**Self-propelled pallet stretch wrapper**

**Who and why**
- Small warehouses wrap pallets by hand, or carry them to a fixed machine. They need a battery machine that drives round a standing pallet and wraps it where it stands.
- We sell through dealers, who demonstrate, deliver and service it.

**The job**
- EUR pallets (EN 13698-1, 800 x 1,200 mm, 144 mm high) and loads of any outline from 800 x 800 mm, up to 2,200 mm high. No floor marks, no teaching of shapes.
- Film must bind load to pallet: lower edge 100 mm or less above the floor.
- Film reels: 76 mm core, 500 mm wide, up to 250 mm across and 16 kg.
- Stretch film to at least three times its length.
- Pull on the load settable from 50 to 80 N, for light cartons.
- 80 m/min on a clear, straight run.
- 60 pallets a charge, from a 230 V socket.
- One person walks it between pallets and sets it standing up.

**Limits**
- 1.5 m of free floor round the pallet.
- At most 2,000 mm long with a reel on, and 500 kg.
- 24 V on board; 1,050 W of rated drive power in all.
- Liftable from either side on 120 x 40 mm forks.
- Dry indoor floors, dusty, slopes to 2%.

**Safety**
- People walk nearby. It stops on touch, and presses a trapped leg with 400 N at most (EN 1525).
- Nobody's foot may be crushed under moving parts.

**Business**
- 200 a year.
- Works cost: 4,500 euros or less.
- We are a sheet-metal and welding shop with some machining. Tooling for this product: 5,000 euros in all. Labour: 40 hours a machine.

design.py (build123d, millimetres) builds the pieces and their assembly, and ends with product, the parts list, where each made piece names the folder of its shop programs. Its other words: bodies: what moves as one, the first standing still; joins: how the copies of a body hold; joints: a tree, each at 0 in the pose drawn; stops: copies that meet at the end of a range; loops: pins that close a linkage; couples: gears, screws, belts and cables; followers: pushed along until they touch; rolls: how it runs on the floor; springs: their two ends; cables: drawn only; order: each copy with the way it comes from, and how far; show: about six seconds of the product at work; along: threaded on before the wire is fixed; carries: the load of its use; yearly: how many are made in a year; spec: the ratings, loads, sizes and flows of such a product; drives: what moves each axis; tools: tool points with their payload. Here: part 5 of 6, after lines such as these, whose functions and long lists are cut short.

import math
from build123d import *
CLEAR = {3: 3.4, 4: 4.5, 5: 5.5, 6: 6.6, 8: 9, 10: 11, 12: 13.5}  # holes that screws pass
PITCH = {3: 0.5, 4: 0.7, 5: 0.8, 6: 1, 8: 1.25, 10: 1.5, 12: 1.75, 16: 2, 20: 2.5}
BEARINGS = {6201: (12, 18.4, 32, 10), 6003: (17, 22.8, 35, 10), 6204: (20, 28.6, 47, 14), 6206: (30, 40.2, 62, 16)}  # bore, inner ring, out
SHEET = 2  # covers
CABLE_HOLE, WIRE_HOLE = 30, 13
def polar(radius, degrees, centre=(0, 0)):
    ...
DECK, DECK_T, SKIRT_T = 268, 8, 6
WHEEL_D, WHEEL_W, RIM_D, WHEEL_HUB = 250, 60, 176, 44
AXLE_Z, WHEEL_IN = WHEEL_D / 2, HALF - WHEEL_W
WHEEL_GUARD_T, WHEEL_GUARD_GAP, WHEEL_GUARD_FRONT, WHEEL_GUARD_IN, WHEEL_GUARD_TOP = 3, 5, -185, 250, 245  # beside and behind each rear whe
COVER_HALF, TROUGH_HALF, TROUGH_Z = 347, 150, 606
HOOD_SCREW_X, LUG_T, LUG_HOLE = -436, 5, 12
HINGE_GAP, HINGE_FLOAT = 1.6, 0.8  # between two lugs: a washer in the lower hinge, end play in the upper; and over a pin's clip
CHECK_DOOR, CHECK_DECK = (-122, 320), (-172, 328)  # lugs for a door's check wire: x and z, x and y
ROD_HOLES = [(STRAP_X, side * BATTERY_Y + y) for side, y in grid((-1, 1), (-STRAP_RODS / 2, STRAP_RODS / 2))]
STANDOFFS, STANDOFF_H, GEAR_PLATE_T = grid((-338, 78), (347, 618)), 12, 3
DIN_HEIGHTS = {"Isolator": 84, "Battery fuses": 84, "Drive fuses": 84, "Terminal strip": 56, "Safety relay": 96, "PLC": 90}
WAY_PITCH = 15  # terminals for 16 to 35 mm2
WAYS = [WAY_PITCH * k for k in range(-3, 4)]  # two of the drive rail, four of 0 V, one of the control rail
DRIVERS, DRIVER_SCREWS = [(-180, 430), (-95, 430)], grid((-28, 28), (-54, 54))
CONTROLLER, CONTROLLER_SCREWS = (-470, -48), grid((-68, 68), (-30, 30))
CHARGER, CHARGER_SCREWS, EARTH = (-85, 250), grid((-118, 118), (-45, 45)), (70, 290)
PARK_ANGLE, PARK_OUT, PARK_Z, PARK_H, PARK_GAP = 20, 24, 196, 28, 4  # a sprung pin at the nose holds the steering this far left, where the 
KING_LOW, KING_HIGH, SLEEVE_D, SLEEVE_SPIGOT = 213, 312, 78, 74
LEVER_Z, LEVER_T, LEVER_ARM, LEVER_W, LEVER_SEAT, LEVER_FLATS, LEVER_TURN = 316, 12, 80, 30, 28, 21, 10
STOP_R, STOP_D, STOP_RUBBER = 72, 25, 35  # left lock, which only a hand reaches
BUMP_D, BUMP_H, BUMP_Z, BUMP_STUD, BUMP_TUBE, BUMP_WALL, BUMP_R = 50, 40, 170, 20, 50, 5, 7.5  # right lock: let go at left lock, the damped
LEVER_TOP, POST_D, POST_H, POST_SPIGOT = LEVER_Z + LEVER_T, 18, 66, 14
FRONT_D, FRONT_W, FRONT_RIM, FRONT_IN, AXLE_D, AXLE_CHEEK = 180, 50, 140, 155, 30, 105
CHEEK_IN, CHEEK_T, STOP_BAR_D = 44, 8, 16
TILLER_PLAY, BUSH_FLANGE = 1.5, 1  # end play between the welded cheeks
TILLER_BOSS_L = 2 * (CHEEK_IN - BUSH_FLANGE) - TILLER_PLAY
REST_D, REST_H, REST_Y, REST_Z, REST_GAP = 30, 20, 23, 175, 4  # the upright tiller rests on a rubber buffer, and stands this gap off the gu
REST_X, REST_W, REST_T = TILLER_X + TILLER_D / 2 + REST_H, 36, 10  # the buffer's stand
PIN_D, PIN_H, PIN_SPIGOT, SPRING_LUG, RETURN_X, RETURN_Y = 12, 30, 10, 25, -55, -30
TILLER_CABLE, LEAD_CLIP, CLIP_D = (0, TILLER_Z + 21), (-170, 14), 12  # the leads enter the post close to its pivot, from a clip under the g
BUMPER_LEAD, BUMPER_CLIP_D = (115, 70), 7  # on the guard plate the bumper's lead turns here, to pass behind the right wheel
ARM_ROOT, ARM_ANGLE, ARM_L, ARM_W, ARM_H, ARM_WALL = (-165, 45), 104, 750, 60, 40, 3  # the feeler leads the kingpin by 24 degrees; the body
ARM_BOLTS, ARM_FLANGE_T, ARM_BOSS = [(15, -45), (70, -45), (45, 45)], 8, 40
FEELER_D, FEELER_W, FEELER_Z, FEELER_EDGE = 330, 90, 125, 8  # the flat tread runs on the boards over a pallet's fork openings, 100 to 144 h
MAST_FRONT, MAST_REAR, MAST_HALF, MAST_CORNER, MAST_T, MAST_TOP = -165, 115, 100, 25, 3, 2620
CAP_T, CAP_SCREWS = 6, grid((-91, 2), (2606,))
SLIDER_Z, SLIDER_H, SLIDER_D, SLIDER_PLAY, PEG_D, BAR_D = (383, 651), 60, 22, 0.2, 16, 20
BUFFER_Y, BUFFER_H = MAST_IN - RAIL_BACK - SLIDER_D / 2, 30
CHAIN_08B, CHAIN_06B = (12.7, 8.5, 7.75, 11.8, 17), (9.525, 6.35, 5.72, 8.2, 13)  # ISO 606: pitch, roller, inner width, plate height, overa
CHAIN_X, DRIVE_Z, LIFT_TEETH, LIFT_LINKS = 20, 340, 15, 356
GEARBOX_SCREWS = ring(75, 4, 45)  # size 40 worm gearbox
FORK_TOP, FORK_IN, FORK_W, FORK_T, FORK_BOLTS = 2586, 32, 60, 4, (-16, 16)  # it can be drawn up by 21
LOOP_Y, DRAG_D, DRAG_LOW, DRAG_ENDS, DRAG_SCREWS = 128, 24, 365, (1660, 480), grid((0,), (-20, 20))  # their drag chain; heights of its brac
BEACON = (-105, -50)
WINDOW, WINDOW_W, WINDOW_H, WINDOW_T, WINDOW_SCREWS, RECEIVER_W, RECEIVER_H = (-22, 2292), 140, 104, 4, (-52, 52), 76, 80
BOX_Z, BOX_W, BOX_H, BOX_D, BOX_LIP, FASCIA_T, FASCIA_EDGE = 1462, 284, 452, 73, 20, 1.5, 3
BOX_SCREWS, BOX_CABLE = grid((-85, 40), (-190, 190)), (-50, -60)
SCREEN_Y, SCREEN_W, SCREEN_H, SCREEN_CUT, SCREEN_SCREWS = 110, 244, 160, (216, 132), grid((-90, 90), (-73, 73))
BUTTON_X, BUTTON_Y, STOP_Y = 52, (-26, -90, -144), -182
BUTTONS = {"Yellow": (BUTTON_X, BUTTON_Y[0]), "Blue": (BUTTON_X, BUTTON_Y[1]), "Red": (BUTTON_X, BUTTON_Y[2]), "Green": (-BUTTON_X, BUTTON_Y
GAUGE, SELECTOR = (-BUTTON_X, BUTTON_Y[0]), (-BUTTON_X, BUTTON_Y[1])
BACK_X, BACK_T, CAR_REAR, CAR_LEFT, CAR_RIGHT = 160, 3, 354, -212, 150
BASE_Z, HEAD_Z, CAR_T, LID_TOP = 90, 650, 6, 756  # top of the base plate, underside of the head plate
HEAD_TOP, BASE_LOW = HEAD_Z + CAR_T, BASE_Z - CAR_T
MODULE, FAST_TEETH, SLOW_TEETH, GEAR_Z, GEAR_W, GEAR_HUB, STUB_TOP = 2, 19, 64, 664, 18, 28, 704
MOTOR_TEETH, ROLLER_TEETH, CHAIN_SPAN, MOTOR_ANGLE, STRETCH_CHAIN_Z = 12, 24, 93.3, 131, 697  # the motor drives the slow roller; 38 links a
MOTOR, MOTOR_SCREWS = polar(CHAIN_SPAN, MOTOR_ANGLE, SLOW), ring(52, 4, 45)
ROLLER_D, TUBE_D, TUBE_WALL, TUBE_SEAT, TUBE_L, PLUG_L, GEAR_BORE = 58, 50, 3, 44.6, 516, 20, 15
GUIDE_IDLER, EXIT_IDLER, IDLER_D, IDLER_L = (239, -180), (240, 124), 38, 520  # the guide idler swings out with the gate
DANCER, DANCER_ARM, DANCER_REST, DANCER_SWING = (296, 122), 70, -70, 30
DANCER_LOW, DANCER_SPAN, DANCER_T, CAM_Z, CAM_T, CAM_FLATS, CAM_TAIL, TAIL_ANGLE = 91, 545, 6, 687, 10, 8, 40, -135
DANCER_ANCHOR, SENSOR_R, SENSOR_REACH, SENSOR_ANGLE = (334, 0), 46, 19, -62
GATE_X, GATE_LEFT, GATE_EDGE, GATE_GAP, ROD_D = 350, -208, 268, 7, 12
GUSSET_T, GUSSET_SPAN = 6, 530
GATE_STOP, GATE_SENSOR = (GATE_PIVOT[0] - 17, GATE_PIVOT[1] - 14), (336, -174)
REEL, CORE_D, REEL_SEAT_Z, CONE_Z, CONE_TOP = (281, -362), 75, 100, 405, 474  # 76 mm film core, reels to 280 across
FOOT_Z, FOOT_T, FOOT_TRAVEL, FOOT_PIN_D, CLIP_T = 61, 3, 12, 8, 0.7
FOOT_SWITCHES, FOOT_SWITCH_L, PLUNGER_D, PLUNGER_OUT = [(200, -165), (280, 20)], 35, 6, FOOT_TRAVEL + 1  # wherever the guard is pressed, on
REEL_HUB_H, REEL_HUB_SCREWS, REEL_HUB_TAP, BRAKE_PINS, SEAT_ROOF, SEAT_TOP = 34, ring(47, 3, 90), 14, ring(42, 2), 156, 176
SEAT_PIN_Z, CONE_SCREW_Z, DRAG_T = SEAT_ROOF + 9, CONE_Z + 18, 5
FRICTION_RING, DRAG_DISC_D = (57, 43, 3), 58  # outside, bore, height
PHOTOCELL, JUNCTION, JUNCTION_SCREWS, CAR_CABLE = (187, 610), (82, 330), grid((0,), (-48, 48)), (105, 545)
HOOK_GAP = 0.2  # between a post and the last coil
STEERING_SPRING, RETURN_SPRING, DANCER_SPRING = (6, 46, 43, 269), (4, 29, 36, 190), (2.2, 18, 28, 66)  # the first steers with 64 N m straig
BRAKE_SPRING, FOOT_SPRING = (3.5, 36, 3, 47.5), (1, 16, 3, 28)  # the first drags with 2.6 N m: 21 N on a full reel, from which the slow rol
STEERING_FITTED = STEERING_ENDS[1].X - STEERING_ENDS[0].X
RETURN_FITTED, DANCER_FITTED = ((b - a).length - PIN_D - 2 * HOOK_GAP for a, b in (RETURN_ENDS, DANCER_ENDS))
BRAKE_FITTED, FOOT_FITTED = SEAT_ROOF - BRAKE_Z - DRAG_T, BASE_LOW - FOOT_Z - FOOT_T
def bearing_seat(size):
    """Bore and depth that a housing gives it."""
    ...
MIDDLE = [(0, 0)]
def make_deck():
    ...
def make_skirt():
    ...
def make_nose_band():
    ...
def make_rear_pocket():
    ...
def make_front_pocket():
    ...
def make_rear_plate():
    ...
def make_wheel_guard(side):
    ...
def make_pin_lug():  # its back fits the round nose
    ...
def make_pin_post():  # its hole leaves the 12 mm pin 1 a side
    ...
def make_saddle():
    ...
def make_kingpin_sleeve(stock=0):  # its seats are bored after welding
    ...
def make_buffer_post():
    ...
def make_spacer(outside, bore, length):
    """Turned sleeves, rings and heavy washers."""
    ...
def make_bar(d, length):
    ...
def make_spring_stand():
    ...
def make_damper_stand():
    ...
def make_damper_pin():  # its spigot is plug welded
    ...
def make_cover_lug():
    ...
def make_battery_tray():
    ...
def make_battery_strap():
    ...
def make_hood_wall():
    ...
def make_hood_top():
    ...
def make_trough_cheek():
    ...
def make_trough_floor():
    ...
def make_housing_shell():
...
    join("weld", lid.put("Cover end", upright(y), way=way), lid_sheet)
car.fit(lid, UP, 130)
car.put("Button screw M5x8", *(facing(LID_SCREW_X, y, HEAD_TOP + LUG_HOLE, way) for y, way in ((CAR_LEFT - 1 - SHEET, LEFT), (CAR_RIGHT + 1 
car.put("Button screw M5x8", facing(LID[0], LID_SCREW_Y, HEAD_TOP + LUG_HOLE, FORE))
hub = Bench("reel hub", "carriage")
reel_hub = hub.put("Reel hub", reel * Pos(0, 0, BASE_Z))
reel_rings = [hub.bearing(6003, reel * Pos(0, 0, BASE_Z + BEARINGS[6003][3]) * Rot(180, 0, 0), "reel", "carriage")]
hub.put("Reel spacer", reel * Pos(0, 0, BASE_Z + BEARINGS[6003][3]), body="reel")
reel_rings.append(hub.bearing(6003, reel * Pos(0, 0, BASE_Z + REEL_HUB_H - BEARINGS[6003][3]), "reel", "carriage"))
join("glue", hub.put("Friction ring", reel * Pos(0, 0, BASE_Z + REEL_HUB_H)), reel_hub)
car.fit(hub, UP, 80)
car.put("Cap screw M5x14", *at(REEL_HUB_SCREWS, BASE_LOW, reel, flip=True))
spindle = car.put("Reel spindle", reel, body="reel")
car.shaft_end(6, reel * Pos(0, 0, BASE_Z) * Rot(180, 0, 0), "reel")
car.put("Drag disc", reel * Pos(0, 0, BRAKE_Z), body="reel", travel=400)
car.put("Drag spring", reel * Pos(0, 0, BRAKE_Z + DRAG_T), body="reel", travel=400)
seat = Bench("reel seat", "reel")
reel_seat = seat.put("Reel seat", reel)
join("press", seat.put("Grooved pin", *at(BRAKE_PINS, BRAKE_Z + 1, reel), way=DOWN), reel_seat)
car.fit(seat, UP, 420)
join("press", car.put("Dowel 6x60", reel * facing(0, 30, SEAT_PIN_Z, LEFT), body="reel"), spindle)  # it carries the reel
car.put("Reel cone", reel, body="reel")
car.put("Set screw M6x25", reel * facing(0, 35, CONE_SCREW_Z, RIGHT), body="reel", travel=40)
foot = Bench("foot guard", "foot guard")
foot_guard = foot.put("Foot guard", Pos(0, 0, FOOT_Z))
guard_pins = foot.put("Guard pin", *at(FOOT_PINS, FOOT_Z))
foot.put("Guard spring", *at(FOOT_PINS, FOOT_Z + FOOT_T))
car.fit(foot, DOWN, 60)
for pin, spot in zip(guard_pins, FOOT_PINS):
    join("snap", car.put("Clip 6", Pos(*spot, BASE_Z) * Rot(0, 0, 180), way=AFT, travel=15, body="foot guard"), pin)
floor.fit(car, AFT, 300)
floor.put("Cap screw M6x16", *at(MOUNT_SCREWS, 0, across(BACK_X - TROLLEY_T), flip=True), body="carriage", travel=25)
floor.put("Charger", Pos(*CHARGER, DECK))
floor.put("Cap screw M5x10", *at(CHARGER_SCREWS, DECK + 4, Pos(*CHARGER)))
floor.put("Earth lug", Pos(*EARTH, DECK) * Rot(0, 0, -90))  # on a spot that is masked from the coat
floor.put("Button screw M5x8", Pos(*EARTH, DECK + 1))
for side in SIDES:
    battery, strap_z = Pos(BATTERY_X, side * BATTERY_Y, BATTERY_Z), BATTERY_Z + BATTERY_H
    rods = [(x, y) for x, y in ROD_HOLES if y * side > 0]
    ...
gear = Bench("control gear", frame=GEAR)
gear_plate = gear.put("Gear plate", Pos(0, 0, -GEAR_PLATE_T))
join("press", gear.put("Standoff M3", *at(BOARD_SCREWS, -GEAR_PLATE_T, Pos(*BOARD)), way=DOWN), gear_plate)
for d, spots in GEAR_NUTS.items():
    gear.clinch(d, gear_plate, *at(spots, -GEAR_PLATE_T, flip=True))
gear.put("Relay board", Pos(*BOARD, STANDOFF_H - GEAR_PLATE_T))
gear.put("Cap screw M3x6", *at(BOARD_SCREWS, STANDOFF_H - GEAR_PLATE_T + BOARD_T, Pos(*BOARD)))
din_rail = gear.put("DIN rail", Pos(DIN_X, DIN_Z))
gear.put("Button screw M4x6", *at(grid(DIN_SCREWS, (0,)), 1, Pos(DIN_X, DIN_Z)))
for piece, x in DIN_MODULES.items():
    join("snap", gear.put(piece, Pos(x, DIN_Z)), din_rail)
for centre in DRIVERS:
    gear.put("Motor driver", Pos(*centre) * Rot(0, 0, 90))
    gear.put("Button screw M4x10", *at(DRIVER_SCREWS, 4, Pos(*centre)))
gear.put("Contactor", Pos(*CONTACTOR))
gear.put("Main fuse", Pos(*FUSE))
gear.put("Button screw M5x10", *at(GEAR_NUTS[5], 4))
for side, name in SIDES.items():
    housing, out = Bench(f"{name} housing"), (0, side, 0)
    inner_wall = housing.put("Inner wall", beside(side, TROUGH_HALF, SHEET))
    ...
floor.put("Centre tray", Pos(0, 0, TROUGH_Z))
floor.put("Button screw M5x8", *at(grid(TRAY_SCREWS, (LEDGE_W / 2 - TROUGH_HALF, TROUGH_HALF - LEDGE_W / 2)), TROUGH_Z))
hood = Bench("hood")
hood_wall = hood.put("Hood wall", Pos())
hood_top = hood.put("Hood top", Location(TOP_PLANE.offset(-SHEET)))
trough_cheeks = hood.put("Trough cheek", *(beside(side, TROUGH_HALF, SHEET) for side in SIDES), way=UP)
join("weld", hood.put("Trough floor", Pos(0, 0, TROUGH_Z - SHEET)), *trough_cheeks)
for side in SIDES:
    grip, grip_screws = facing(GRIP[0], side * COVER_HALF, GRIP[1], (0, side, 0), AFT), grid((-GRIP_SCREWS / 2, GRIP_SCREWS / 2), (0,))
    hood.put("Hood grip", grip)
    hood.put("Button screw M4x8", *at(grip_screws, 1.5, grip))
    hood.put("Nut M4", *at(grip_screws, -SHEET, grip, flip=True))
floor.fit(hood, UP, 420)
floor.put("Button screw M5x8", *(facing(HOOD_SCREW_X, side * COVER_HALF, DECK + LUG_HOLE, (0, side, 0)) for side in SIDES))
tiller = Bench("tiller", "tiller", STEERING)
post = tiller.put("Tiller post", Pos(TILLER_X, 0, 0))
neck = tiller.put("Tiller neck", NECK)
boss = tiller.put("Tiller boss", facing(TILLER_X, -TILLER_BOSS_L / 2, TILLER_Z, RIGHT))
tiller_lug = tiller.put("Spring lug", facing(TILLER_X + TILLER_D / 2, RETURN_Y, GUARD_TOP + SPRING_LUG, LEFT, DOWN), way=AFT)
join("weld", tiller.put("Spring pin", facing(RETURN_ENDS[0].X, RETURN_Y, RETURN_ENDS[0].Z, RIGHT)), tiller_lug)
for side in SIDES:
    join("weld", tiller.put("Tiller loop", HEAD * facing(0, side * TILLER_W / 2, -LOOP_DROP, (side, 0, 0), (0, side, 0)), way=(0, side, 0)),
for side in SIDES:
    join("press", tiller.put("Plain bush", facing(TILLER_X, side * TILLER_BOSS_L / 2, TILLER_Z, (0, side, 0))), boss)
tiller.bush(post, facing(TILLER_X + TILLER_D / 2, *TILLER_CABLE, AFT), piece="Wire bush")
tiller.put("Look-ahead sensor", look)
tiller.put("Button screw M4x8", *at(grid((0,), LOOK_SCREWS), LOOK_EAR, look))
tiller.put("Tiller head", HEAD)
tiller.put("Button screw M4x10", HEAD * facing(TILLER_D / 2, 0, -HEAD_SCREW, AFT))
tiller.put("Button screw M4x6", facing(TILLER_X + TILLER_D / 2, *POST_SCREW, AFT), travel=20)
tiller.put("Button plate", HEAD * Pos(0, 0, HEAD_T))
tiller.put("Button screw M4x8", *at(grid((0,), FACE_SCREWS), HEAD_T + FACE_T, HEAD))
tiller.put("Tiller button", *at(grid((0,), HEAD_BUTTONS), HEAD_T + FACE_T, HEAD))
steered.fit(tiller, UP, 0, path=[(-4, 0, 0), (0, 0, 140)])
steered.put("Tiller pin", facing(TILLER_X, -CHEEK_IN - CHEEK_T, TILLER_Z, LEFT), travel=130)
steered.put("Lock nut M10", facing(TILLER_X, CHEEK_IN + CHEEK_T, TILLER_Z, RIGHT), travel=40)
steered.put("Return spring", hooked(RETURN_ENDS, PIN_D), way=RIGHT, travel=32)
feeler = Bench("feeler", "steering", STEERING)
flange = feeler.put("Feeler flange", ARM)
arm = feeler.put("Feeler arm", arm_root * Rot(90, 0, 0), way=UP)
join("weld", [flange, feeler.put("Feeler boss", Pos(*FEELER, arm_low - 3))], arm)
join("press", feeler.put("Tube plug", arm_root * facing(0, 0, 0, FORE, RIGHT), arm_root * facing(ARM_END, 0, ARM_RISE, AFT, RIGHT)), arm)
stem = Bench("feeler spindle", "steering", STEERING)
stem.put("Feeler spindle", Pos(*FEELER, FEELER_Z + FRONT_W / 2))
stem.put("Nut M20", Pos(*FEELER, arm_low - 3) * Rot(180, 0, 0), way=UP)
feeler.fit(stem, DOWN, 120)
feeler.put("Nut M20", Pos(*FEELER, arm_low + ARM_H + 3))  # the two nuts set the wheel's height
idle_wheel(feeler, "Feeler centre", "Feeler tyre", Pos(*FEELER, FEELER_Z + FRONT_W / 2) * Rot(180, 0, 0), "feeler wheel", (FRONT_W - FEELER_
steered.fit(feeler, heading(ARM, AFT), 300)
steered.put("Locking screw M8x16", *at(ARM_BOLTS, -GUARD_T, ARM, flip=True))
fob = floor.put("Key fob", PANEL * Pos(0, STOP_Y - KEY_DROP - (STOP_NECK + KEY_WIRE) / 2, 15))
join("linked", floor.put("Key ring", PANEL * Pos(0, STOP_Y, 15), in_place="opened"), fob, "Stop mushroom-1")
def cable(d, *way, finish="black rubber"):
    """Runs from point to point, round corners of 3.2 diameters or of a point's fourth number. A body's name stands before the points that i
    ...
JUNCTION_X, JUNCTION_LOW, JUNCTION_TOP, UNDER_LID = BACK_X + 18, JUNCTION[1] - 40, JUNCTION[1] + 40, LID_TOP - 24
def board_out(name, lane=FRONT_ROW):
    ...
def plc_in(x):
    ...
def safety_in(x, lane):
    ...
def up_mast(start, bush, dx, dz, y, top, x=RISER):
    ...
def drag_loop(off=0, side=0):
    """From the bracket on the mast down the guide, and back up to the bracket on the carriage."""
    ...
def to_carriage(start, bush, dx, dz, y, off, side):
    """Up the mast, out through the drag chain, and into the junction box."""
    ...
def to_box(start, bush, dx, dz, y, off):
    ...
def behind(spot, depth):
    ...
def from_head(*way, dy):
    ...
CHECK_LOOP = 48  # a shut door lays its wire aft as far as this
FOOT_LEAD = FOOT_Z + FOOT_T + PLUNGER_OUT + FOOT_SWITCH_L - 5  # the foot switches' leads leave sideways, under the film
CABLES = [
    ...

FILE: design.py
    cable(4, *up_mast(plc_in(-16), 3, -7, -2, -10, WINDOW[1] - 200), (WINDOW[0] - 24, 14 - MAST_HALF, WINDOW[1] - 90), (WINDOW[0] - 24, 14 - MAST_HALF, WINDOW[1] - RECEIVER_H / 2)),
    cable(4, *up_mast(board_out("beacon", -234), 3, 7, -2, 10, MAST_TOP - 150), (*BEACON, MAST_TOP - 60), (*BEACON, MAST_TOP + 82)),
    cable(7, *(way := to_box(plc_in(-8), 2, -4.5, 4.5, -28, 4)), (*way[-1][:2], BOX_Z + SCREEN_Y), behind((BOX_CABLE[0], SCREEN_Y), 32)),
    cable(4, *(way := to_box(safety_in(-12, -234), 3, 0, -7, -18, -6)), (*way[-1][:2], BOX_Z + STOP_Y + 60), behind((0, STOP_Y), 56), behind((0, STOP_Y), 42)),
    cable(3, *(behind((x, y), depth) for x, y, depth in ((6, STOP_Y, 42), (6, STOP_Y, 53), (BUTTON_X - 6, BUTTON_Y[1], 53), (BUTTON_X - 6, BUTTON_Y[1], 42)))),
    *(cable(3, behind((x, SCREEN_Y - 50), 32), behind((x, SCREEN_Y - 50), 56), behind(spot, 56), behind(spot, depth))
      for x, spot, depth in zip((52, 70, 90, -90, -72, -30), (*BUTTONS.values(), SELECTOR, GAUGE), (42, 42, 42, 42, 42, 40))),
    # Carriage
    cable(DRAG_D, *drag_loop(), finish="black plastic"),
    cable(7, *to_carriage(plc_in(2), 2, 4.5, 4.5, 20, 4, -2)),
    cable(5, *to_carriage(safety_in(0, -234), 3, 0, 0, 30, 0, 5)),
    cable(4, "carriage", (PHOTOCELL[0], CAR_RIGHT - 40, PHOTOCELL[1]), (JUNCTION_X + 8, JUNCTION[0] + 8, PHOTOCELL[1]), (JUNCTION_X + 8, JUNCTION[0] + 8, JUNCTION_TOP)),
    cable(4, *from_head(*((*polar(SENSOR_R + r, SENSOR_ANGLE, DANCER), z) for r, z in ((25, CAM_Z + CAM_T / 2), (40, CAM_Z + CAM_T / 2), (40, UNDER_LID))), dy=2.2)),
    cable(4, *from_head((*GATE_SENSOR, HEAD_Z - GATE_GAP + 50), (*GATE_SENSOR, UNDER_LID), dy=-2.2)),
    *(cable(4, "carriage", (x - 6, y, FOOT_LEAD), (lane, y, FOOT_LEAD), (lane, JUNCTION[0], FOOT_LEAD), (lane, JUNCTION[0], JUNCTION_LOW)) for (x, y), lane in zip(FOOT_SWITCHES, (JUNCTION_X - 6, JUNCTION_X))),
    # Protective earth, from the charger's inlet to the chassis
    cable(3, (CHARGER[0] + 110, EARTH[1] - 60, DECK + 30), (EARTH[0], EARTH[1] - 60, DECK + 30), (EARTH[0], EARTH[1] - 38, DECK + 2.5), (EARTH[0], EARTH[1] - 18, DECK + 2.5), finish="green rubber"),
    # Steel check wires: each is taut just before its door reaches the stop, and takes a hand's push
    *(cable(2, (CHECK_DECK[0] + LUG_T, side * CHECK_DECK[1], DECK + LUG_HOLE), (CHECK_LOOP, side * CHECK_DECK[1], DECK + LUG_HOLE), f"{name} door",
            *((x, side * (COVER_HALF - SHEET - LUG_HOLE), CHECK_DOOR[1]) for x in (CHECK_LOOP, CHECK_DOOR[0] + LUG_T)), finish="stainless steel") for side, name in SIDES.items()),
]

def copies(piece, shape):
    return [place * shape for place in PLACES[piece]]


if __name__ == "__main__":
    assembly = Compound(children=[
        *copies("Deck", make_deck()),  # Deck
        *copies("Skirt", make_skirt()),  # Skirt
        *copies("Nose band", make_nose_band()),  # Nose band
        *copies("Front pocket", make_front_pocket()),  # Front pocket
        *copies("Rear pocket", make_rear_pocket()),  # Rear pocket
        *copies("Rear plate", make_rear_plate()),  # Rear plate
        *copies("Wheel guard left", make_wheel_guard(-1)),  # Wheel guard left
        *copies("Wheel guard right", make_wheel_guard(1)),  # Wheel guard right
        *copies("Guard boss", make_spacer(18, CLEAR[6], WHEEL_GUARD_GAP)),  # Guard boss
        *copies("Pin lug", make_pin_lug()),  # Pin lug
        *copies("Pin post", make_pin_post()),  # Pin post
        *copies("Saddle", make_saddle()),  # Saddle
        *copies("Battery tray", make_battery_tray()),  # Battery tray
        *copies("Kingpin sleeve", make_kingpin_sleeve()),  # Kingpin sleeve
        *copies("Stop post", make_bar(STOP_D, LEVER_Z + LEVER_T + 4 - DECK)),  # Stop post
        *copies("Buffer post", make_buffer_post()),  # Buffer post
        *copies("Spring stand", make_spring_stand()),  # Spring stand
        *copies("Damper stand", make_damper_stand()),  # Damper stand
        *copies("Cover lug", make_cover_lug()),  # Cover lug
        *copies("Battery strap", make_battery_strap()),  # Battery strap
        *copies("Hood wall", make_hood_wall()),  # Hood wall
        *copies("Hood top", make_hood_top()),  # Hood top
        *copies("Trough cheek", make_trough_cheek()),  # Trough cheek
        *copies("Trough floor", make_trough_floor()),  # Trough floor
        *copies("Housing shell", make_housing_shell()),  # Housing shell
        *copies("Bulkhead", make_bulkhead()),  # Bulkhead
        *copies("Inner wall", make_inner_wall()),  # Inner wall
        *copies("Centre tray", make_centre_tray()),  # Centre tray
        *copies("Side door", make_side_door()),  # Side door
        *copies("Door rib", make_door_rib()),  # Door rib
        *copies("Ledge", make_ledge()),  # Ledge
        *copies("Jamb", make_jamb()),  # Jamb
        *copies("Hinge lug", make_hinge_lug()),  # Hinge lug
        *copies("Door lug", make_door_lug()),  # Door lug
        *copies("Hinge pin", make_hinge_pin()),  # Hinge pin
        *copies("Gear plate", make_gear_plate()),  # Gear plate
        *copies("Relay board", make_relay_board()),  # Relay board
        *copies("Guard plate", make_guard_plate()),  # Guard plate
        *copies("Striker", make_striker()),  # Striker
        *copies("Guard wall", make_guard_wall()),  # Guard wall
        *copies("Guard rim", make_guard_rim()),  # Guard rim
        *copies("Holding plate", make_holding_plate()),  # Holding plate
        *copies("Axle cheek", make_axle_cheek()),  # Axle cheek
        *copies("Tiller cheek", make_tiller_cheek()),  # Tiller cheek
        *copies("Tiller post", make_tiller_post()),  # Tiller post
        *copies("Tiller neck", make_tiller_neck()),  # Tiller neck
        *copies("Tiller loop", make_tiller_loop()),  # Tiller loop
        *copies("Feeler arm", make_feeler_arm()),  # Feeler arm
        *copies("Feeler flange", make_feeler_flange()),  # Feeler flange
        *copies("Spring lug", make_spring_lug()),  # Spring lug
        *copies("Bumper band", make_bumper_band()),  # Bumper band
        *copies("Front axle", make_front_axle()),  # Front axle
        *copies("Kingpin", make_kingpin()),  # Kingpin
        *copies("Stop bar", make_bar(STOP_BAR_D, 2 * (CHEEK_IN + CHEEK_T))),  # Stop bar
        *copies("Kingpin spacer", make_spacer(38, 30.3, KING_HIGH - KING_LOW - 2 * BEARINGS[6206][3])),  # Kingpin spacer
        *copies("Kingpin collar", make_spacer(39, 30.3, LEVER_Z - KING_HIGH)),  # Kingpin collar
        *copies("Steering lever", make_steering_lever()),  # Steering lever
        *copies("Spring post", make_spring_post(POST_D, POST_H, POST_SPIGOT, LEVER_T)),  # Spring post
        *copies("Damper pin", make_damper_pin()),  # Damper pin
        *copies("Spring pin", make_spring_post(PIN_D, PIN_H, PIN_SPIGOT, CAR_T)),  # Spring pin
        *copies("Dancer pin", make_spring_post(PIN_D, PIN_H, PIN_SPIGOT, CAR_T)),  # Dancer pin
        *copies("Corner bracket", make_sensor_bracket(LEVER_Z + LEVER_T / 2 - DECK)),  # Corner bracket
        *copies("Dancer bracket", make_sensor_bracket(CAM_Z + CAM_T / 2 - HEAD_TOP)),  # Dancer bracket
        *copies("Wheel spacer", make_spacer(26, 20.4, FRONT_W - 2 * BEARINGS[6204][3])),  # Wheel spacer
        *copies("End washer M8", make_disc(28, CLEAR[8], 3)),  # End washer M8
        *copies("End washer M6", make_disc(22, CLEAR[6], 3)),  # End washer M6
        *copies("Tiller boss", make_spacer(19, 14, TILLER_BOSS_L)),  # Tiller boss
        *copies("Tiller head", make_tiller_head()),  # Tiller head
        *copies("Button plate", make_button_plate()),  # Button plate
        *copies("Tiller pin", make_pivot_pin(2 * (CHEEK_IN + CHEEK_T) - 0.5)),  # Tiller pin
        *copies("Sprocket pin", make_pivot_pin(FORK_IN + 2 * FORK_T - 0.5)),  # Sprocket pin
        *copies("Feeler boss", make_spacer(ARM_BOSS, 20.5, ARM_H + 6)),  # Feeler boss
        *copies("Feeler spindle", make_feeler_spindle()),  # Feeler spindle
        *copies("Mast left", make_mast_left()),  # Mast left
        *copies("Mast right", make_mast_right()),  # Mast right
        *copies("Mast web", make_mast_web()),  # Mast web
        *copies("Mast foot", make_mast_foot()),  # Mast foot
        *copies("Mast brace", make_mast_brace()),  # Mast brace
        *copies("Mast cap", make_mast_cap()),  # Mast cap
        *copies("Cap cheek", make_cap_cheek()),  # Cap cheek
        *copies("Mast cover", make_mast_cover()),  # Mast cover
        *copies("Slot strip", make_slot_strip()),  # Slot strip
        *copies("Cable guide", make_cable_guide()),  # Cable guide
        *copies("Rail", make_rail()),  # Rail
        *copies("Slider", make_slider()),  # Slider
        *copies("Slider shim", make_disc(26, PEG_D + 0.5, 1)),  # Slider shim
        *copies("Trolley bar", make_trolley_bar()),  # Trolley bar
        *copies("Trolley arm", make_trolley_arm()),  # Trolley arm
        *copies("Trolley mount", make_trolley_mount()),  # Trolley mount
        *copies("Chain anchor", make_chain_anchor()),  # Chain anchor
        *copies("Chain comb", make_chain_comb()),  # Chain comb
        *copies("Keeper lug", make_keeper_lug()),  # Keeper lug
        *copies("Idler fork", make_idler_fork()),  # Idler fork
        *copies("Sprocket spacer", make_spacer(18, 12.2, FORK_IN / 2 - BEARINGS[6201][3])),  # Sprocket spacer
        *copies("Receiver window", make_window()),  # Receiver window
        *copies("Box body", make_box_body()),  # Box body
        *copies("Box end", make_box_end()),  # Box end
        *copies("Fascia", make_fascia()),  # Fascia
        *copies("Carriage back", make_carriage_back()),  # Carriage back
        *copies("Head plate", make_head_plate()),  # Head plate
        *copies("Base plate", make_base_plate()),  # Base plate
        *copies("Carriage cover", make_lid()),  # Carriage cover
        *copies("Cover end", make_lid_end()),  # Cover end
        *copies("Gate", make_gate()),  # Gate
        *copies("Gate lug", make_gate_lug()),  # Gate lug
        *copies("Gate gusset", make_gate_gusset()),  # Gate gusset
        *copies("Gate spacer", make_spacer(18, 12.2, GATE_GAP - 0.2)),  # Gate spacer
        *copies("Tie rod", make_tie_rod()),  # Tie rod
        *copies("Bearing housing", make_bearing_housing()),  # Bearing housing
        *copies("Roller tube", make_roller_tube()),  # Roller tube
        *copies("Roller sleeve", make_roller_sleeve()),  # Roller sleeve
        *copies("Upper stub", make_upper_stub()),  # Upper stub
        *copies("Lower stub", make_lower_stub()),  # Lower stub
        *copies("Fast gear", make_gear(FAST_TEETH, STUB_TOP - GEAR_Z)),  # Fast gear
        *copies("Slow gear", make_gear(SLOW_TEETH, GEAR_W)),  # Slow gear
        *copies("Idler tube", make_idler_tube()),  # Idler tube
        *copies("Idler axle", make_idler_axle(HEAD_Z - BASE_Z)),  # Idler axle
        *copies("Dancer axle", make_idler_axle(DANCER_SPAN)),  # Dancer axle
        *copies("Guide axle", make_idler_axle(GUSSET_SPAN)),  # Guide axle
        *copies("Idler spacer", make_spacer(18, 12.2, (HEAD_Z - BASE_Z - IDLER_L) / 2)),  # Idler spacer
        *copies("Dancer spacer", make_spacer(18, 12.2, (DANCER_SPAN - IDLER_L) / 2)),  # Dancer spacer
        *copies("Guide spacer", make_spacer(18, 12.2, (GUSSET_SPAN - IDLER_L) / 2)),  # Guide spacer
        *copies("Dancer shaft", make_dancer_shaft()),  # Dancer shaft
        *copies("Dancer arm", make_dancer_arm()),  # Dancer arm
        *copies("Dancer cam", make_dancer_cam()),  # Dancer cam
        *copies("Foot guard", make_foot_guard()),  # Foot guard
        *copies("Guard pin", make_guard_pin()),  # Guard pin
        *copies("Reel hub", make_reel_hub()),  # Reel hub
        *copies("Reel spacer", make_spacer(22, 17.3, REEL_HUB_H - 2 * BEARINGS[6003][3])),  # Reel spacer
        *copies("Reel spindle", make_reel_spindle()),  # Reel spindle
        *copies("Reel seat", make_reel_seat()),  # Reel seat
        *copies("Reel cone", make_reel_cone()),  # Reel cone
        *copies("Friction ring", make_spacer(*FRICTION_RING)),  # Friction ring
        *copies("Drag disc", make_disc(DRAG_DISC_D, 20.6, DRAG_T, BRAKE_PINS)),  # Drag disc
        *copies("Steering spring", make_spring(STEERING_SPRING, STEERING_FITTED)),  # Steering spring
        *copies("Return spring", make_spring(RETURN_SPRING, RETURN_FITTED)),  # Return spring
        *copies("Dancer spring", make_spring(DANCER_SPRING, DANCER_FITTED)),  # Dancer spring
        *copies("Drag spring", make_spring(BRAKE_SPRING, BRAKE_FITTED)),  # Drag spring
        *copies("Guard spring", make_spring(FOOT_SPRING, FOOT_FITTED)),  # Guard spring
        *copies("Buffer stand", make_buffer_stand()),  # Buffer stand
        *copies("Transaxle", make_transaxle()),  # Transaxle
        *copies("Half shaft", make_half_shaft()),  # Half shaft
        *copies("Rear wheel centre", make_rear_centre()),  # Rear wheel centre
        *copies("Rear tyre", make_tyre(WHEEL_D, RIM_D, WHEEL_W, 12)),  # Rear tyre
        *copies("Front wheel centre", make_idle_centre(FRONT_RIM, FRONT_W)),  # Front wheel centre
        *copies("Front tyre", make_tyre(FRONT_D, FRONT_RIM, FRONT_W, 8)),  # Front tyre
        *copies("Feeler centre", make_idle_centre(170, FEELER_W)),  # Feeler centre
        *copies("Feeler tyre", make_tyre(FEELER_D, 170, FEELER_W, FEELER_EDGE)),  # Feeler tyre
        *copies("Lift gear motor", make_lift_gearbox()),  # Lift gear motor
        *copies("Lift shaft", make_output_shaft(18, 24, 60, LIFT_SHAFT_END - LIFT_HUB, LIFT_SHAFT_END, LIFT_KEY)),  # Lift shaft
        *copies("Stretch gear motor", make_stretch_motor()),  # Stretch gear motor
        *copies("Stretch shaft", make_output_shaft(MOTOR_SHAFT, MOTOR_COLLAR, 40, STUB_TOP - HEAD_Z - MOTOR_HUB, STUB_TOP - HEAD_Z, MOTOR_KEY)),  # Stretch shaft
        *copies("Lift sprocket", make_sprocket(CHAIN_08B, LIFT_TEETH, 18, 40, 10 - LIFT_HUB, 10, (6, 11.8))),  # Lift sprocket
        *copies("Top sprocket", make_sprocket(CHAIN_08B, LIFT_TEETH, bearing_seat(6201)[0], 44, -10, 10)),  # Top sprocket
        *copies("Roller sprocket", make_sprocket(CHAIN_06B, ROLLER_TEETH, GEAR_BORE, 45, GEAR_Z + GEAR_W - STRETCH_CHAIN_Z, STUB_TOP - STRETCH_CHAIN_Z, (5, 9.8))),  # Roller sprocket
        *copies("Motor sprocket", make_sprocket(CHAIN_06B, MOTOR_TEETH, MOTOR_SHAFT, 25, STUB_TOP - MOTOR_HUB - STRETCH_CHAIN_Z, STUB_TOP - STRETCH_CHAIN_Z, (5, 9.8))),  # Motor sprocket
        *copies("Lift chain", make_chain(*LIFT_CHAIN)),  # Lift chain
        *copies("Stretch chain", make_chain(*STRETCH_CHAIN)),  # Stretch chain
        *copies("Inner ring 6201", make_inner_ring(6201)),  # Inner ring 6201
        *copies("Outer ring 6201", make_outer_ring(6201)),  # Outer ring 6201
        *copies("Inner ring 6003", make_inner_ring(6003)),  # Inner ring 6003
        *copies("Outer ring 6003", make_outer_ring(6003)),  # Outer ring 6003
        *copies("Inner ring 6204", make_inner_ring(6204)),  # Inner ring 6204
        *copies("Outer ring 6204", make_outer_ring(6204)),  # Outer ring 6204
        *copies("Inner ring 6206", make_inner_ring(6206)),  # Inner ring 6206
        *copies("Outer ring 6206", make_outer_ring(6206)),  # Outer ring 6206
        *copies("Key 6x32", make_key(6, 32)),  # Key 6x32
        *copies("Key 6x25", make_key(6, 25)),  # Key 6x25
        *copies("Key 5x32", make_key(5, 32)),  # Key 5x32
        *copies("Key 5x14", make_key(5, 14)),  # Key 5x14
        *copies("Plain bush", make_flanged_bush(12.06, 14, 20, 6, BUSH_FLANGE)),  # Plain bush
        *copies("Cable bush", make_flanged_bush(25, CABLE_HOLE, 35, 9, 2)),  # Cable bush
        *copies("Wire bush", make_flanged_bush(10, WIRE_HOLE, 16, 7, 1.5)),  # Wire bush
        *copies("Stop rubber", make_ring(STOP_RUBBER, STOP_D + 0.1, LEVER_T + 8)),  # Stop rubber
        *copies("Buffer", make_buffer(20, BUFFER_H, 6, CAP_T)),  # Buffer
        *copies("Steering buffer", make_buffer(BUMP_D, BUMP_H, 10, BUMP_STUD)),  # Steering buffer
        *copies("Tiller buffer", make_buffer(REST_D, REST_H, 8, REST_T)),  # Tiller buffer
        *copies("Damper body", make_damper_body()),  # Damper body
        *copies("Damper rod", make_damper_rod()),  # Damper rod
        *copies("Eye bolt", make_eye_bolt()),  # Eye bolt
        *copies("Steering pin", make_steering_pin()),  # Steering pin
        *copies("Lead clip", make_lead_clip(CLIP_D)),  # Lead clip
        *copies("Bumper lead clip", make_lead_clip(BUMPER_CLIP_D)),  # Bumper lead clip
        *copies("Drag chain bracket", make_drag_bracket()),  # Drag chain bracket
        *copies("Tube plug", make_tube_plug()),  # Tube plug
        *copies("Contact strip", make_contact_strip()),  # Contact strip
        *copies("Battery", make_battery()),  # Battery
        *copies("Cable lug", make_cable_lug()),  # Cable lug
        *copies("Earth lug", make_earth_lug()),  # Earth lug
        *copies("Traction controller", make_finned_unit(152, 78, 44, 9, CONTROLLER_SCREWS, 5)),  # Traction controller
        *copies("Motor driver", make_finned_unit(120, 70, 42, 8, [(y, x) for x, y in DRIVER_SCREWS], 4)),  # Motor driver
        *copies("Charger", make_charger()),  # Charger
        *copies("Contactor", make_contactor()),  # Contactor
        *copies("Main fuse", make_fuse()),  # Main fuse
        *copies("DIN rail", make_din_rail()),  # DIN rail
        *copies("Isolator", make_din_module(36, DIN_HEIGHTS['Isolator'], 72, 2)),  # Isolator
        *copies("Battery fuses", make_din_module(36, DIN_HEIGHTS['Battery fuses'], 60, 2)),  # Battery fuses
        *copies("Drive fuses", make_din_module(36, DIN_HEIGHTS['Drive fuses'], 60, 2)),  # Drive fuses
        *copies("Terminal strip", make_din_module(len(WAYS) * WAY_PITCH, DIN_HEIGHTS['Terminal strip'], 60, len(WAYS))),  # Terminal strip
        *copies("Safety relay", make_din_module(45, DIN_HEIGHTS['Safety relay'], 96, 8)),  # Safety relay
        *copies("PLC", make_din_module(126, DIN_HEIGHTS['PLC'], 78, 20)),  # PLC
        *copies("Proximity switch", make_proximity_switch(12, 50)),  # Proximity switch
        *copies("Gate switch", make_proximity_switch(12, 50)),  # Gate switch
        *copies("Foot switch", make_foot_switch()),  # Foot switch
        *copies("Foot plunger", make_foot_plunger()),  # Foot plunger
        *copies("Steering sensor", make_proximity_switch(18, 44)),  # Steering sensor
        *copies("Straight switch", make_proximity_switch(18, 44)),  # Straight switch
        *copies("Look-ahead sensor", make_look_sensor()),  # Look-ahead sensor
        *copies("Dancer sensor", make_proximity_switch(18, 44)),  # Dancer sensor
        *copies("Photocell", make_proximity_switch(18, 50)),  # Photocell
        *copies("Sensor nut M12", make_nut(12, 18, 6)),  # Sensor nut M12
        *copies("Sensor nut M18", make_nut(18, 24, 4)),  # Sensor nut M18
        *copies("Junction box", make_junction_box()),  # Junction box
        *copies("Beacon base", make_beacon_base()),  # Beacon base
        *copies("Beacon lens", make_beacon_lens()),  # Beacon lens
        *copies("Beacon sounder", make_beacon_top()),  # Beacon sounder
        *copies("Beacon nut", make_nut(20, 26, 6)),  # Beacon nut
        *copies("Radio receiver", make_receiver()),  # Radio receiver
        *copies("Screen case", make_screen_case()),  # Screen case
        *copies("Screen glass", make_screen_glass()),  # Screen glass
        *copies("Button body", make_button_body()),  # Button body
        *copies("Yellow cap", make_button_cap()),  # Yellow cap
        *copies("Blue cap", make_button_cap()),  # Blue cap
        *copies("Red cap", make_button_cap()),  # Red cap
        *copies("Green cap", make_button_cap()),  # Green cap
        *copies("Selector body", make_button_body()),  # Selector body
        *copies("Selector knob", make_selector_knob()),  # Selector knob
        *copies("Stop body", make_button_body()),  # Stop body
        *copies("Stop mushroom", make_mushroom()),  # Stop mushroom
        *copies("Panel nut", make_nut(22, 26, 5)),  # Panel nut
        *copies("Battery gauge", make_gauge()),  # Battery gauge
        *copies("Gauge nut", make_ring(62, 52, 8)),  # Gauge nut
        *copies("Key ring", make_key_ring()),  # Key ring
        *copies("Key fob", make_key_tag()),  # Key fob
        *copies("Tiller button", make_tiller_button()),  # Tiller button
        *copies("Hood grip", make_grip()),  # Hood grip
        *copies("Latch body", make_latch_body()),  # Latch body
        *copies("Latch lock", make_latch_lock()),  # Latch lock
        *copies("Latch handle", make_latch_handle()),  # Latch handle
        *copies("Lock barrel", make_lock_barrel()),  # Lock barrel
        *copies("Lock knob", make_lock_knob()),  # Lock knob
        *copies("Latch cam", make_latch_cam()),  # Latch cam
        *copies("Battery rod", make_threaded_rod(8, 235)),  # Battery rod
        *copies("Standoff M6", make_ring(8.7, 6, STANDOFF_H)),  # Standoff M6
        *copies("Standoff M3", make_ring(4.2, 3, STANDOFF_H)),  # Standoff M3
        *copies("Clinch nut M4", make_clinch_nut(4)),  # Clinch nut M4
        *copies("Clinch nut M5", make_clinch_nut(5)),  # Clinch nut M5
        *copies("Clinch nut M6", make_clinch_nut(6)),  # Clinch nut M6
        *copies("Locking screw M6x12", make_cap_screw(6, 12)),  # Locking screw M6x12
        *copies("Locking screw M6x30", make_cap_screw(6, 30)),  # Locking screw M6x30
        *copies("Locking screw M8x16", make_cap_screw(8, 16)),  # Locking screw M8x16
        *copies("Locking screw M8x20", make_cap_screw(8, 20)),  # Locking screw M8x20
        *copies("Grooved pin", make_dowel(4, 40)),  # Grooved pin
        *copies("Clip 5", make_clip(5, 11, 0.7)),  # Clip 5
        *copies("Clip 6", make_clip(6, 12, CLIP_T)),  # Clip 6
        *copies("Washer M5", make_ring(10, 5.3, 1)),  # Washer M5
        *copies("Hinge washer", make_ring(11, 6.4, HINGE_GAP)),  # Hinge washer
        *copies("Washer M12", make_ring(24, 13, 2.5)),  # Washer M12
        *copies("Washer M20", make_ring(37, 21, 3)),  # Washer M20
        *copies("Nut M4", make_nut(4, 7, 3.2)),  # Nut M4
        *copies("Nut M8", make_nut(8, 13, 6.8)),  # Nut M8
        *copies("Nut M12", make_nut(12, 18, 10.8)),  # Nut M12
        *copies("Nut M20", make_nut(20, 30, 18)),  # Nut M20
        *copies("Lock nut M8", make_nut(8, 13, 6.8, 2.4)),  # Lock nut M8
        *copies("Lock nut M10", make_nut(10, 16, 8.4, 3)),  # Lock nut M10
        *copies("Lock nut M12", make_nut(12, 18, 10.8, 3.6)),  # Lock nut M12
        *copies("Lock nut M20", make_nut(20, 30, 18, 6)),  # Lock nut M20
        *copies("Cap screw M3x6", make_cap_screw(3, 6)),  # Cap screw M3x6
        *copies("Cap screw M5x10", make_cap_screw(5, 10)),  # Cap screw M5x10
        *copies("Cap screw M5x14", make_cap_screw(5, 14)),  # Cap screw M5x14
        *copies("Cap screw M5x16", make_cap_screw(5, 16)),  # Cap screw M5x16
        *copies("Cap screw M6x10", make_cap_screw(6, 10)),  # Cap screw M6x10
        *copies("Cap screw M6x12", make_cap_screw(6, 12)),  # Cap screw M6x12
        *copies("Cap screw M6x16", make_cap_screw(6, 16)),  # Cap screw M6x16
        *copies("Button screw M4x6", make_button_screw(4, 6)),  # Button screw M4x6
        *copies("Button screw M4x8", make_button_screw(4, 8)),  # Button screw M4x8
        *copies("Button screw M4x10", make_button_screw(4, 10)),  # Button screw M4x10
        *copies("Button screw M5x8", make_button_screw(5, 8)),  # Button screw M5x8
        *copies("Button screw M5x10", make_button_screw(5, 10)),  # Button screw M5x10
        *copies("Button screw M6x8", make_button_screw(6, 8)),  # Button screw M6x8
        *copies("Button screw M6x10", make_button_screw(6, 10)),  # Button screw M6x10
        *copies("Button screw M6x16", make_button_screw(6, 16)),  # Button screw M6x16
        *copies("Hex bolt M5x16", make_hex_bolt(5, 16)),  # Hex bolt M5x16
        *copies("Hex bolt M8x12", make_hex_bolt(8, 12)),  # Hex bolt M8x12
        *copies("Hex bolt M8x55", make_hex_bolt(8, 55)),  # Hex bolt M8x55
        *copies("Hex bolt M12x25", make_hex_bolt(12, 25)),  # Hex bolt M12x25
        *copies("Hex bolt M12x40", make_hex_bolt(12, 40)),  # Hex bolt M12x40
        *copies("Sunk screw M6x16", make_sunk_screw(16)),  # Sunk screw M6x16
        *copies("Set screw M5x16", make_set_screw(5, 16)),  # Set screw M5x16
        *copies("Set screw M6x25", make_set_screw(6, 25)),  # Set screw M6x25
        *copies("Dowel 6x60", make_dowel(6, 60)),  # Dowel 6x60
        *copies("Dowel 8x16", make_dowel(8, 16)),  # Dowel 8x16
    ])

S235, S355, DC01, FREE_CUTTING, ACETAL = "mild steel S235", "structural steel S355", "steel DC01", "free-cutting steel 11SMnPb30", "acetal (POM)"
GREY, YELLOW, BLACK, ZINC, BLACK_PLASTIC = "#4f5054 paint", "#f2b417 paint", "#1c1d1f paint", "zinc steel", "black plastic"
TRANSAXLE = "transaxle: DC gear motor 24 V 500 W, 26:1, 38 N m at 115 rpm, for 400 kg, with differential, 6 N m spring-applied brake on the motor's shaft, long release lever, release switch and two-channel encoder"
LIFT_DRIVE = "worm gear motor 24 V 250 W, 60:1, 26 rpm, with a 2 N m spring-applied brake and a Hall encoder"
STRETCH_DRIVE = "planetary gear motor 24 V 300 W, 10:1, 300 rpm"
REAR_WHEEL, FRONT_WHEEL, FEELER_WHEEL = "drive wheel 250 x 60, rubber on aluminium, keyed bore 20", "wheel 180 x 50, rubber on aluminium", "foam rubber wheel 330 x 90 with a flat tread"
BEACON_UNIT, SCREEN_UNIT = "red LED beacon with sounder, 24 V 3 W", "touch screen panel 24 V 6 W"
BUTTON_UNIT, SELECTOR_UNIT, STOP_UNIT = "push button switch 22 mm, 24 V", "selector switch 22 mm, 24 V", "emergency stop button 22 mm, 24 V, normally closed"
LATCH_UNIT, LOCK_UNIT = "cabinet handle latch with lock", "quarter-turn latch with wing knob"
FOOT_UNIT = "plunger limit switch M12, 24 V, two positive-opening contacts, trips at 2 of its 12 mm stroke"
ANALOGUE_SENSOR = "analogue inductive sensor M18, 24 V, 8 mm range, 0-10 V out"
DAMPER_UNIT = "hydraulic damper 28 mm, 200 stroke, 3,000 N, with eyes, set to 5 N s/mm as it extends, free as it closes"


def made(name, material, finish, **more):
    return {"folder": name.lower().replace(" ", "_"), "material": material, "finish": finish, **more}


def bought(what, material, finish, grams=None, **more):
    return {"bought": what, "material": material, "finish": finish, **({"grams": grams} if grams else {}), **more}


def thread(male, d, start, end, pitch=None):
    return {"male": male, "d": d, "pitch": pitch or PITCH[d], "from": start, "to": end}


def tapped(d, spots, start, end, pitch=None):
    return [thread(False, d, (x, y, start), (x, y, end), pitch) for x, y in spots]


def stud(d, start, end, pitch=None):
    return [thread(True, d, (0, 0, start), (0, 0, end), pitch)]


def hinge(name, on, centre, axis, **more):
    """The joint has the name of the body that it moves."""
    return {"name": name, "type": "hinge", "on": on, "moves": name, "at": centre, "axis": axis, **more}


def pull(spring, bodies, ends, d):
    way = (ends[1] - ends[0]).normalized() * (d / 2 + HOOK_GAP)
    return {"copy": spring, "from": [bodies[0], ends[0] + way], "to": [bodies[1], ends[1] - way]}


def wrapping(distance):
    """What turns while the robot runs that far, and pays out three quarters as much film."""
    stretched, fresh = 0.75 * distance, 0.75 * distance * FAST_TEETH / SLOW_TEETH
    rims = {"left front wheel": (distance, FRONT_D), "right front wheel": (distance, FRONT_D), "feeler wheel": (-distance, FEELER_D), "reel": (fresh, CORE_D),
            "guide idler": (-fresh, IDLER_D), "slow roller": (-fresh, ROLLER_D), "dancer roller": (stretched, IDLER_D), "exit idler": (-stretched, IDLER_D)}
    return {"roll": distance, **{joint: round(math.degrees(2 * way / d)) for joint, (way, d) in rims.items()}}


LIFT_RATIO = 360 / (LIFT_TEETH * CHAIN_08B[0])  # degrees of sprocket for each mm

product = {
    "name": "Self-propelled pallet stretch wrapper",
    "yearly": 200,
    "pieces": {
        "Deck": made("Deck", S235, GREY, threads=tapped(8, ROD_HOLES, DECK_T, 0)),
        "Skirt": made("Skirt", S235, GREY),
        "Nose band": made("Nose band", S235, GREY),
        "Front pocket": made("Front pocket", S235, GREY),
        "Rear pocket": made("Rear pocket", S235, GREY),
        "Rear plate": made("Rear plate", S235, GREY),
        "Wheel guard left": made("Wheel guard left", S235, GREY),
        "Wheel guard right": made("Wheel guard right", S235, GREY),
        "Guard boss": made("Guard boss", S235, GREY),
        "Pin lug": made("Pin lug", S235, GREY, threads=tapped(20, MIDDLE, PARK_H, 0, 1.5)),
        "Pin post": made("Pin post", S235, GREY),
        "Saddle": made("Saddle", S235, GREY),
        "Battery tray": made("Battery tray", S235, GREY),
        "Kingpin sleeve": made("Kingpin sleeve", S355, GREY),
        "Stop post": made("Stop post", S235, GREY),
        "Buffer post": made("Buffer post", S235, GREY),
        "Spring stand": made("Spring stand", S235, GREY),
        "Damper stand": made("Damper stand", S355, GREY),
        "Cover lug": made("Cover lug", S235, GREY),
        "Battery strap": made("Battery strap", S235, ZINC),
        "Hood wall": made("Hood wall", DC01, YELLOW),
        "Hood top": made("Hood top", DC01, YELLOW),
        "Trough cheek": made("Trough cheek", DC01, YELLOW),
        "Trough floor": made("Trough floor", DC01, YELLOW),
        "Housing shell": made("Housing shell", DC01, GREY),
        "Bulkhead": made("Bulkhead", DC01, GREY),
        "Inner wall": made("Inner wall", DC01, GREY),
        "Centre tray": made("Centre tray", DC01, GREY),
        "Side door": made("Side door", DC01, GREY),
        "Door rib": made("Door rib", DC01, GREY),
        "Ledge": made("Ledge", S235, GREY),
        "Jamb": made("Jamb", S235, GREY),
        "Hinge lug": made("Hinge lug", S235, GREY),
        "Door lug": made("Door lug", S235, GREY),
        "Hinge pin": made("Hinge pin", FREE_CUTTING, ZINC),
        "Gear plate": made("Gear plate", "galvanised steel DX51D", ZINC),
        "Relay board": made("Relay board", "FR4", "green plastic"),
        "Guard plate": made("Guard plate", S235, GREY),
        "Striker": made("Striker", S235, GREY),
        "Guard wall": made("Guard wall", S235, GREY),
        "Guard rim": made("Guard rim", S235, GREY),
        "Holding plate": made("Holding plate", S235, GREY),
        "Axle cheek": made("Axle cheek", S235, GREY),
        "Tiller cheek": made("Tiller cheek", S235, GREY),
        "Tiller post": made("Tiller post", S235, GREY),
        "Tiller neck": made("Tiller neck", S235, GREY),
        "Tiller loop": made("Tiller loop", S235, GREY),
        "Feeler arm": made("Feeler arm", S235, GREY),
        "Feeler flange": made("Feeler flange", S235, GREY),
        "Spring lug": made("Spring lug", S235, GREY),
        "Bumper band": made("Bumper band", "spring steel", "#23262a paint"),
        "Front axle": made("Front axle", S355, GREY),
        "Kingpin": made("Kingpin", S355, GREY),
        "Stop bar": made("Stop bar", S235, GREY),
        "Kingpin spacer": made("Kingpin spacer", S235, "steel"),
        "Kingpin collar": made("Kingpin collar", S235, ZINC),
        "Steering lever": made("Steering lever", S235, ZINC),
        "Spring post": made("Spring post", S355, ZINC),
        "Damper pin": made("Damper pin", S355, ZINC),
        "Spring pin": made("Spring pin", S355, GREY),
        "Dancer pin": made("Dancer pin", S355, YELLOW, folder="spring_pin"),
        "Corner bracket": made("Corner bracket", S235, ZINC),
        "Dancer bracket": made("Dancer bracket", S235, ZINC),
        "Wheel spacer": made("Wheel spacer", S235, "steel"),
        "End washer M8": made("End washer M8", S235, "blackened steel"),
        "End washer M6": made("End washer M6", S235, ZINC),
        "Tiller boss": made("Tiller boss", S235, GREY),
        "Tiller head": made("Tiller head", "aluminium 6061-T6", "aluminium"),
        "Button plate": made("Button plate", "stainless steel 304", "stainless steel"),
        "Tiller pin": made("Tiller pin", "steel C45", ZINC),
        "Sprocket pin": made("Sprocket pin", "steel C45", ZINC),
        "Feeler boss": made("Feeler boss", S235, GREY),
        "Feeler spindle": made("Feeler spindle", "steel C45", ZINC),
        "Mast left": made("Mast left", S235, GREY),
        "Mast right": made("Mast right", S235, GREY),
        "Mast web": made("Mast web", S235, GREY),
        "Mast foot": made("Mast foot", S235, GREY),
        "Mast brace": made("Mast brace", S235, GREY),
        "Mast cap": made("Mast cap", S235, GREY),
        "Cap cheek": made("Cap cheek", S235, GREY),
        "Mast cover": made("Mast cover", DC01, GREY),
        "Slot strip": made("Slot strip", DC01, GREY),
        "Cable guide": made("Cable guide", DC01, GREY),
        "Rail": made("Rail", "aluminium 6063-T6", "aluminium"),
        "Slider": made("Slider", ACETAL, "white plastic"),
        "Slider shim": made("Slider shim", "stainless steel 304", "stainless steel"),
        "Trolley bar": made("Trolley bar", S235, BLACK),
        "Trolley arm": made("Trolley arm", S235, BLACK),
        "Trolley mount": made("Trolley mount", S235, BLACK),
        "Chain anchor": made("Chain anchor", S235, BLACK),
        "Chain comb": made("Chain comb", S355, BLACK),
        "Keeper lug": made("Keeper lug", S235, BLACK),
        "Idler fork": made("Idler fork", S235, ZINC),
        "Sprocket spacer": made("Sprocket spacer", FREE_CUTTING, ZINC),
        "Receiver window": made("Receiver window", "acrylic", "clear"),
        "Box body": made("Box body", DC01, YELLOW),
        "Box end": made("Box end", DC01, YELLOW),
        "Fascia": made("Fascia", "stainless steel 304", "stainless steel"),
        "Carriage back": made("Carriage back", S235, YELLOW),
        "Head plate": made("Head plate", S235, YELLOW),
        "Base plate": made("Base plate", S235, YELLOW),
        "Carriage cover": made("Carriage cover", DC01, YELLOW),
        "Cover end": made("Cover end", DC01, YELLOW),
        "Gate": made("Gate", DC01, YELLOW),
        "Gate lug": made("Gate lug", S235, YELLOW),
        "Gate gusset": made("Gate gusset", S235, YELLOW),
        "Gate spacer": made("Gate spacer", ACETAL, BLACK_PLASTIC),
        "Tie rod": made("Tie rod", FREE_CUTTING, ZINC),
        "Bearing housing": made("Bearing housing", "aluminium 6061-T6", "aluminium"),
        "Roller tube": made("Roller tube", S235, "steel"),
        "Roller sleeve": made("Roller sleeve", "TPU", "#7a2410 plastic"),
        "Upper stub": made("Upper stub", S355, "steel"),
        "Lower stub": made("Lower stub", S355, "steel"),
        "Fast gear": made("Fast gear", "steel C45", "blackened steel"),
        "Slow gear": made("Slow gear", "steel C45", "blackened steel"),
        "Idler tube": made("Idler tube", "aluminium 6061-T6", "aluminium"),
        "Idler axle": made("Idler axle", FREE_CUTTING, "steel"),

        "Dancer axle": made("Dancer axle", FREE_CUTTING, "steel"),
        "Guide axle": made("Guide axle", FREE_CUTTING, "steel"),
        "Idler spacer": made("Idler spacer", FREE_CUTTING, ZINC),
        "Dancer spacer": made("Dancer spacer", FREE_CUTTING, ZINC),
        "Guide spacer": made("Guide spacer", FREE_CUTTING, ZINC),
        "Dancer shaft": made("Dancer shaft", S355, ZINC),
        "Dancer arm": made("Dancer arm", S235, ZINC),
        "Dancer cam": made("Dancer cam", S235, YELLOW),
        "Foot guard": made("Foot guard", S235, YELLOW),
        "Guard pin": made("Guard pin", S235, YELLOW),
        "Reel hub": made("Reel hub", "aluminium 6061-T6", "aluminium"),
        "Reel spacer": made("Reel spacer", S235, "steel"),
        "Reel spindle": made("Reel spindle", "stainless steel 303", "stainless steel"),
        "Reel seat": made("Reel seat", ACETAL, BLACK_PLASTIC),
        "Reel cone": made("Reel cone", ACETAL, BLACK_PLASTIC),
        "Friction ring": made("Friction ring", "phenolic laminate", "brown plastic"),
        "Drag disc": made("Drag disc", "stainless steel 304", "stainless steel"),
        "Steering spring": made("Steering spring", "spring steel", "steel"),
        "Return spring": made("Return spring", "spring steel", "steel"),
        "Dancer spring": made("Dancer spring", "spring steel", "steel"),
        "Drag spring": made("Drag spring", "spring steel", "steel"),
        "Guard spring": made("Guard spring", "spring steel", "steel"),
        "Buffer stand": made("Buffer stand", S235, GREY),
        "Transaxle": bought(TRANSAXLE, "aluminium", "#2c2e31 paint", 15600),
        "Half shaft": bought(TRANSAXLE, "steel", "steel", 420, threads=tapped(8, MIDDLE, WHEEL_IN + WHEEL_HUB - 0.5, WHEEL_IN + WHEEL_HUB - 20.5)),
        "Rear wheel centre": bought(REAR_WHEEL, "aluminium", "aluminium", 2100),
        "Rear tyre": bought(REAR_WHEEL, "rubber", "black rubber", 1750),
        "Front wheel centre": bought(FRONT_WHEEL, "aluminium", "aluminium", 950),
        "Front tyre": bought(FRONT_WHEEL, "rubber", "black rubber", 600),
        "Feeler centre": bought(FEELER_WHEEL, "aluminium", "aluminium", 1400),
        "Feeler tyre": bought(FEELER_WHEEL, "rubber", "black rubber", 2400),
        "Lift gear motor": bought(LIFT_DRIVE, "aluminium", "#3d5f8f paint", 6400, threads=[thread(False, 6, (0, y, z), (-12, y, z)) for y, z in GEARBOX_SCREWS]),
        "Lift shaft": bought(LIFT_DRIVE, "steel", "steel", 330, threads=tapped(6, MIDDLE, LIFT_SHAFT_END - 0.5, LIFT_SHAFT_END - 14.5)),
        "Stretch gear motor": bought(STRETCH_DRIVE, "steel", BLACK, 3400, threads=tapped(5, MOTOR_SCREWS, 0, -12)),
        "Stretch shaft": bought(STRETCH_DRIVE, "steel", "steel", 120, threads=tapped(6, MIDDLE, STUB_TOP - HEAD_Z - 0.5, STUB_TOP - HEAD_Z - 14.5)),
        "Lift sprocket": bought("sprocket 08B 15 teeth, bore 18 with keyway", "steel", "blackened steel", 320),
        "Top sprocket": bought("idler sprocket 08B 15 teeth, bore 32", "steel", "blackened steel", 190),
        "Roller sprocket": bought("sprocket 06B 24 teeth, bore 15 with keyway", "steel", "blackened steel", 350),
        "Motor sprocket": bought("sprocket 06B 12 teeth, bore 15 with keyway", "steel", "blackened steel", 75),
        "Lift chain": bought("roller chain 08B-1, 356 links", "steel", "steel", 3150),
        "Stretch chain": bought("roller chain 06B-1, 38 links", "steel", "steel", 149),
        "Inner ring 6201": {"bought": "BEARING 6201"},
        "Outer ring 6201": {"bought": "BEARING 6201"},
        "Inner ring 6003": {"bought": "BEARING 6003"},
        "Outer ring 6003": {"bought": "BEARING 6003"},
        "Inner ring 6204": {"bought": "BEARING 6204"},
        "Outer ring 6204": {"bought": "BEARING 6204"},
        "Inner ring 6206": bought("ball bearing 6206-2RS, 30 x 62 x 16", "steel", "steel", 60),
        "Outer ring 6206": bought("ball bearing 6206-2RS, 30 x 62 x 16", "steel", "steel", 140),
        "Key 6x32": bought("parallel key DIN 6885 A 6 x 6 x 32", "steel", "steel"),
        "Key 6x25": bought("parallel key DIN 6885 A 6 x 6 x 25", "steel", "steel"),
        "Key 5x32": bought("parallel key DIN 6885 A 5 x 5 x 32", "steel", "steel"),
        "Key 5x14": bought("parallel key DIN 6885 A 5 x 5 x 14", "steel", "steel"),
        "Plain bush": bought("flanged bronze bush 12 x 14 x 7", "bronze", "bronze"),
        "Cable bush": bought("nylon cable bush for a 30 mm hole", "PA6", BLACK_PLASTIC),
        "Wire bush": bought("nylon cable bush for a 13 mm hole", "PA6", BLACK_PLASTIC),
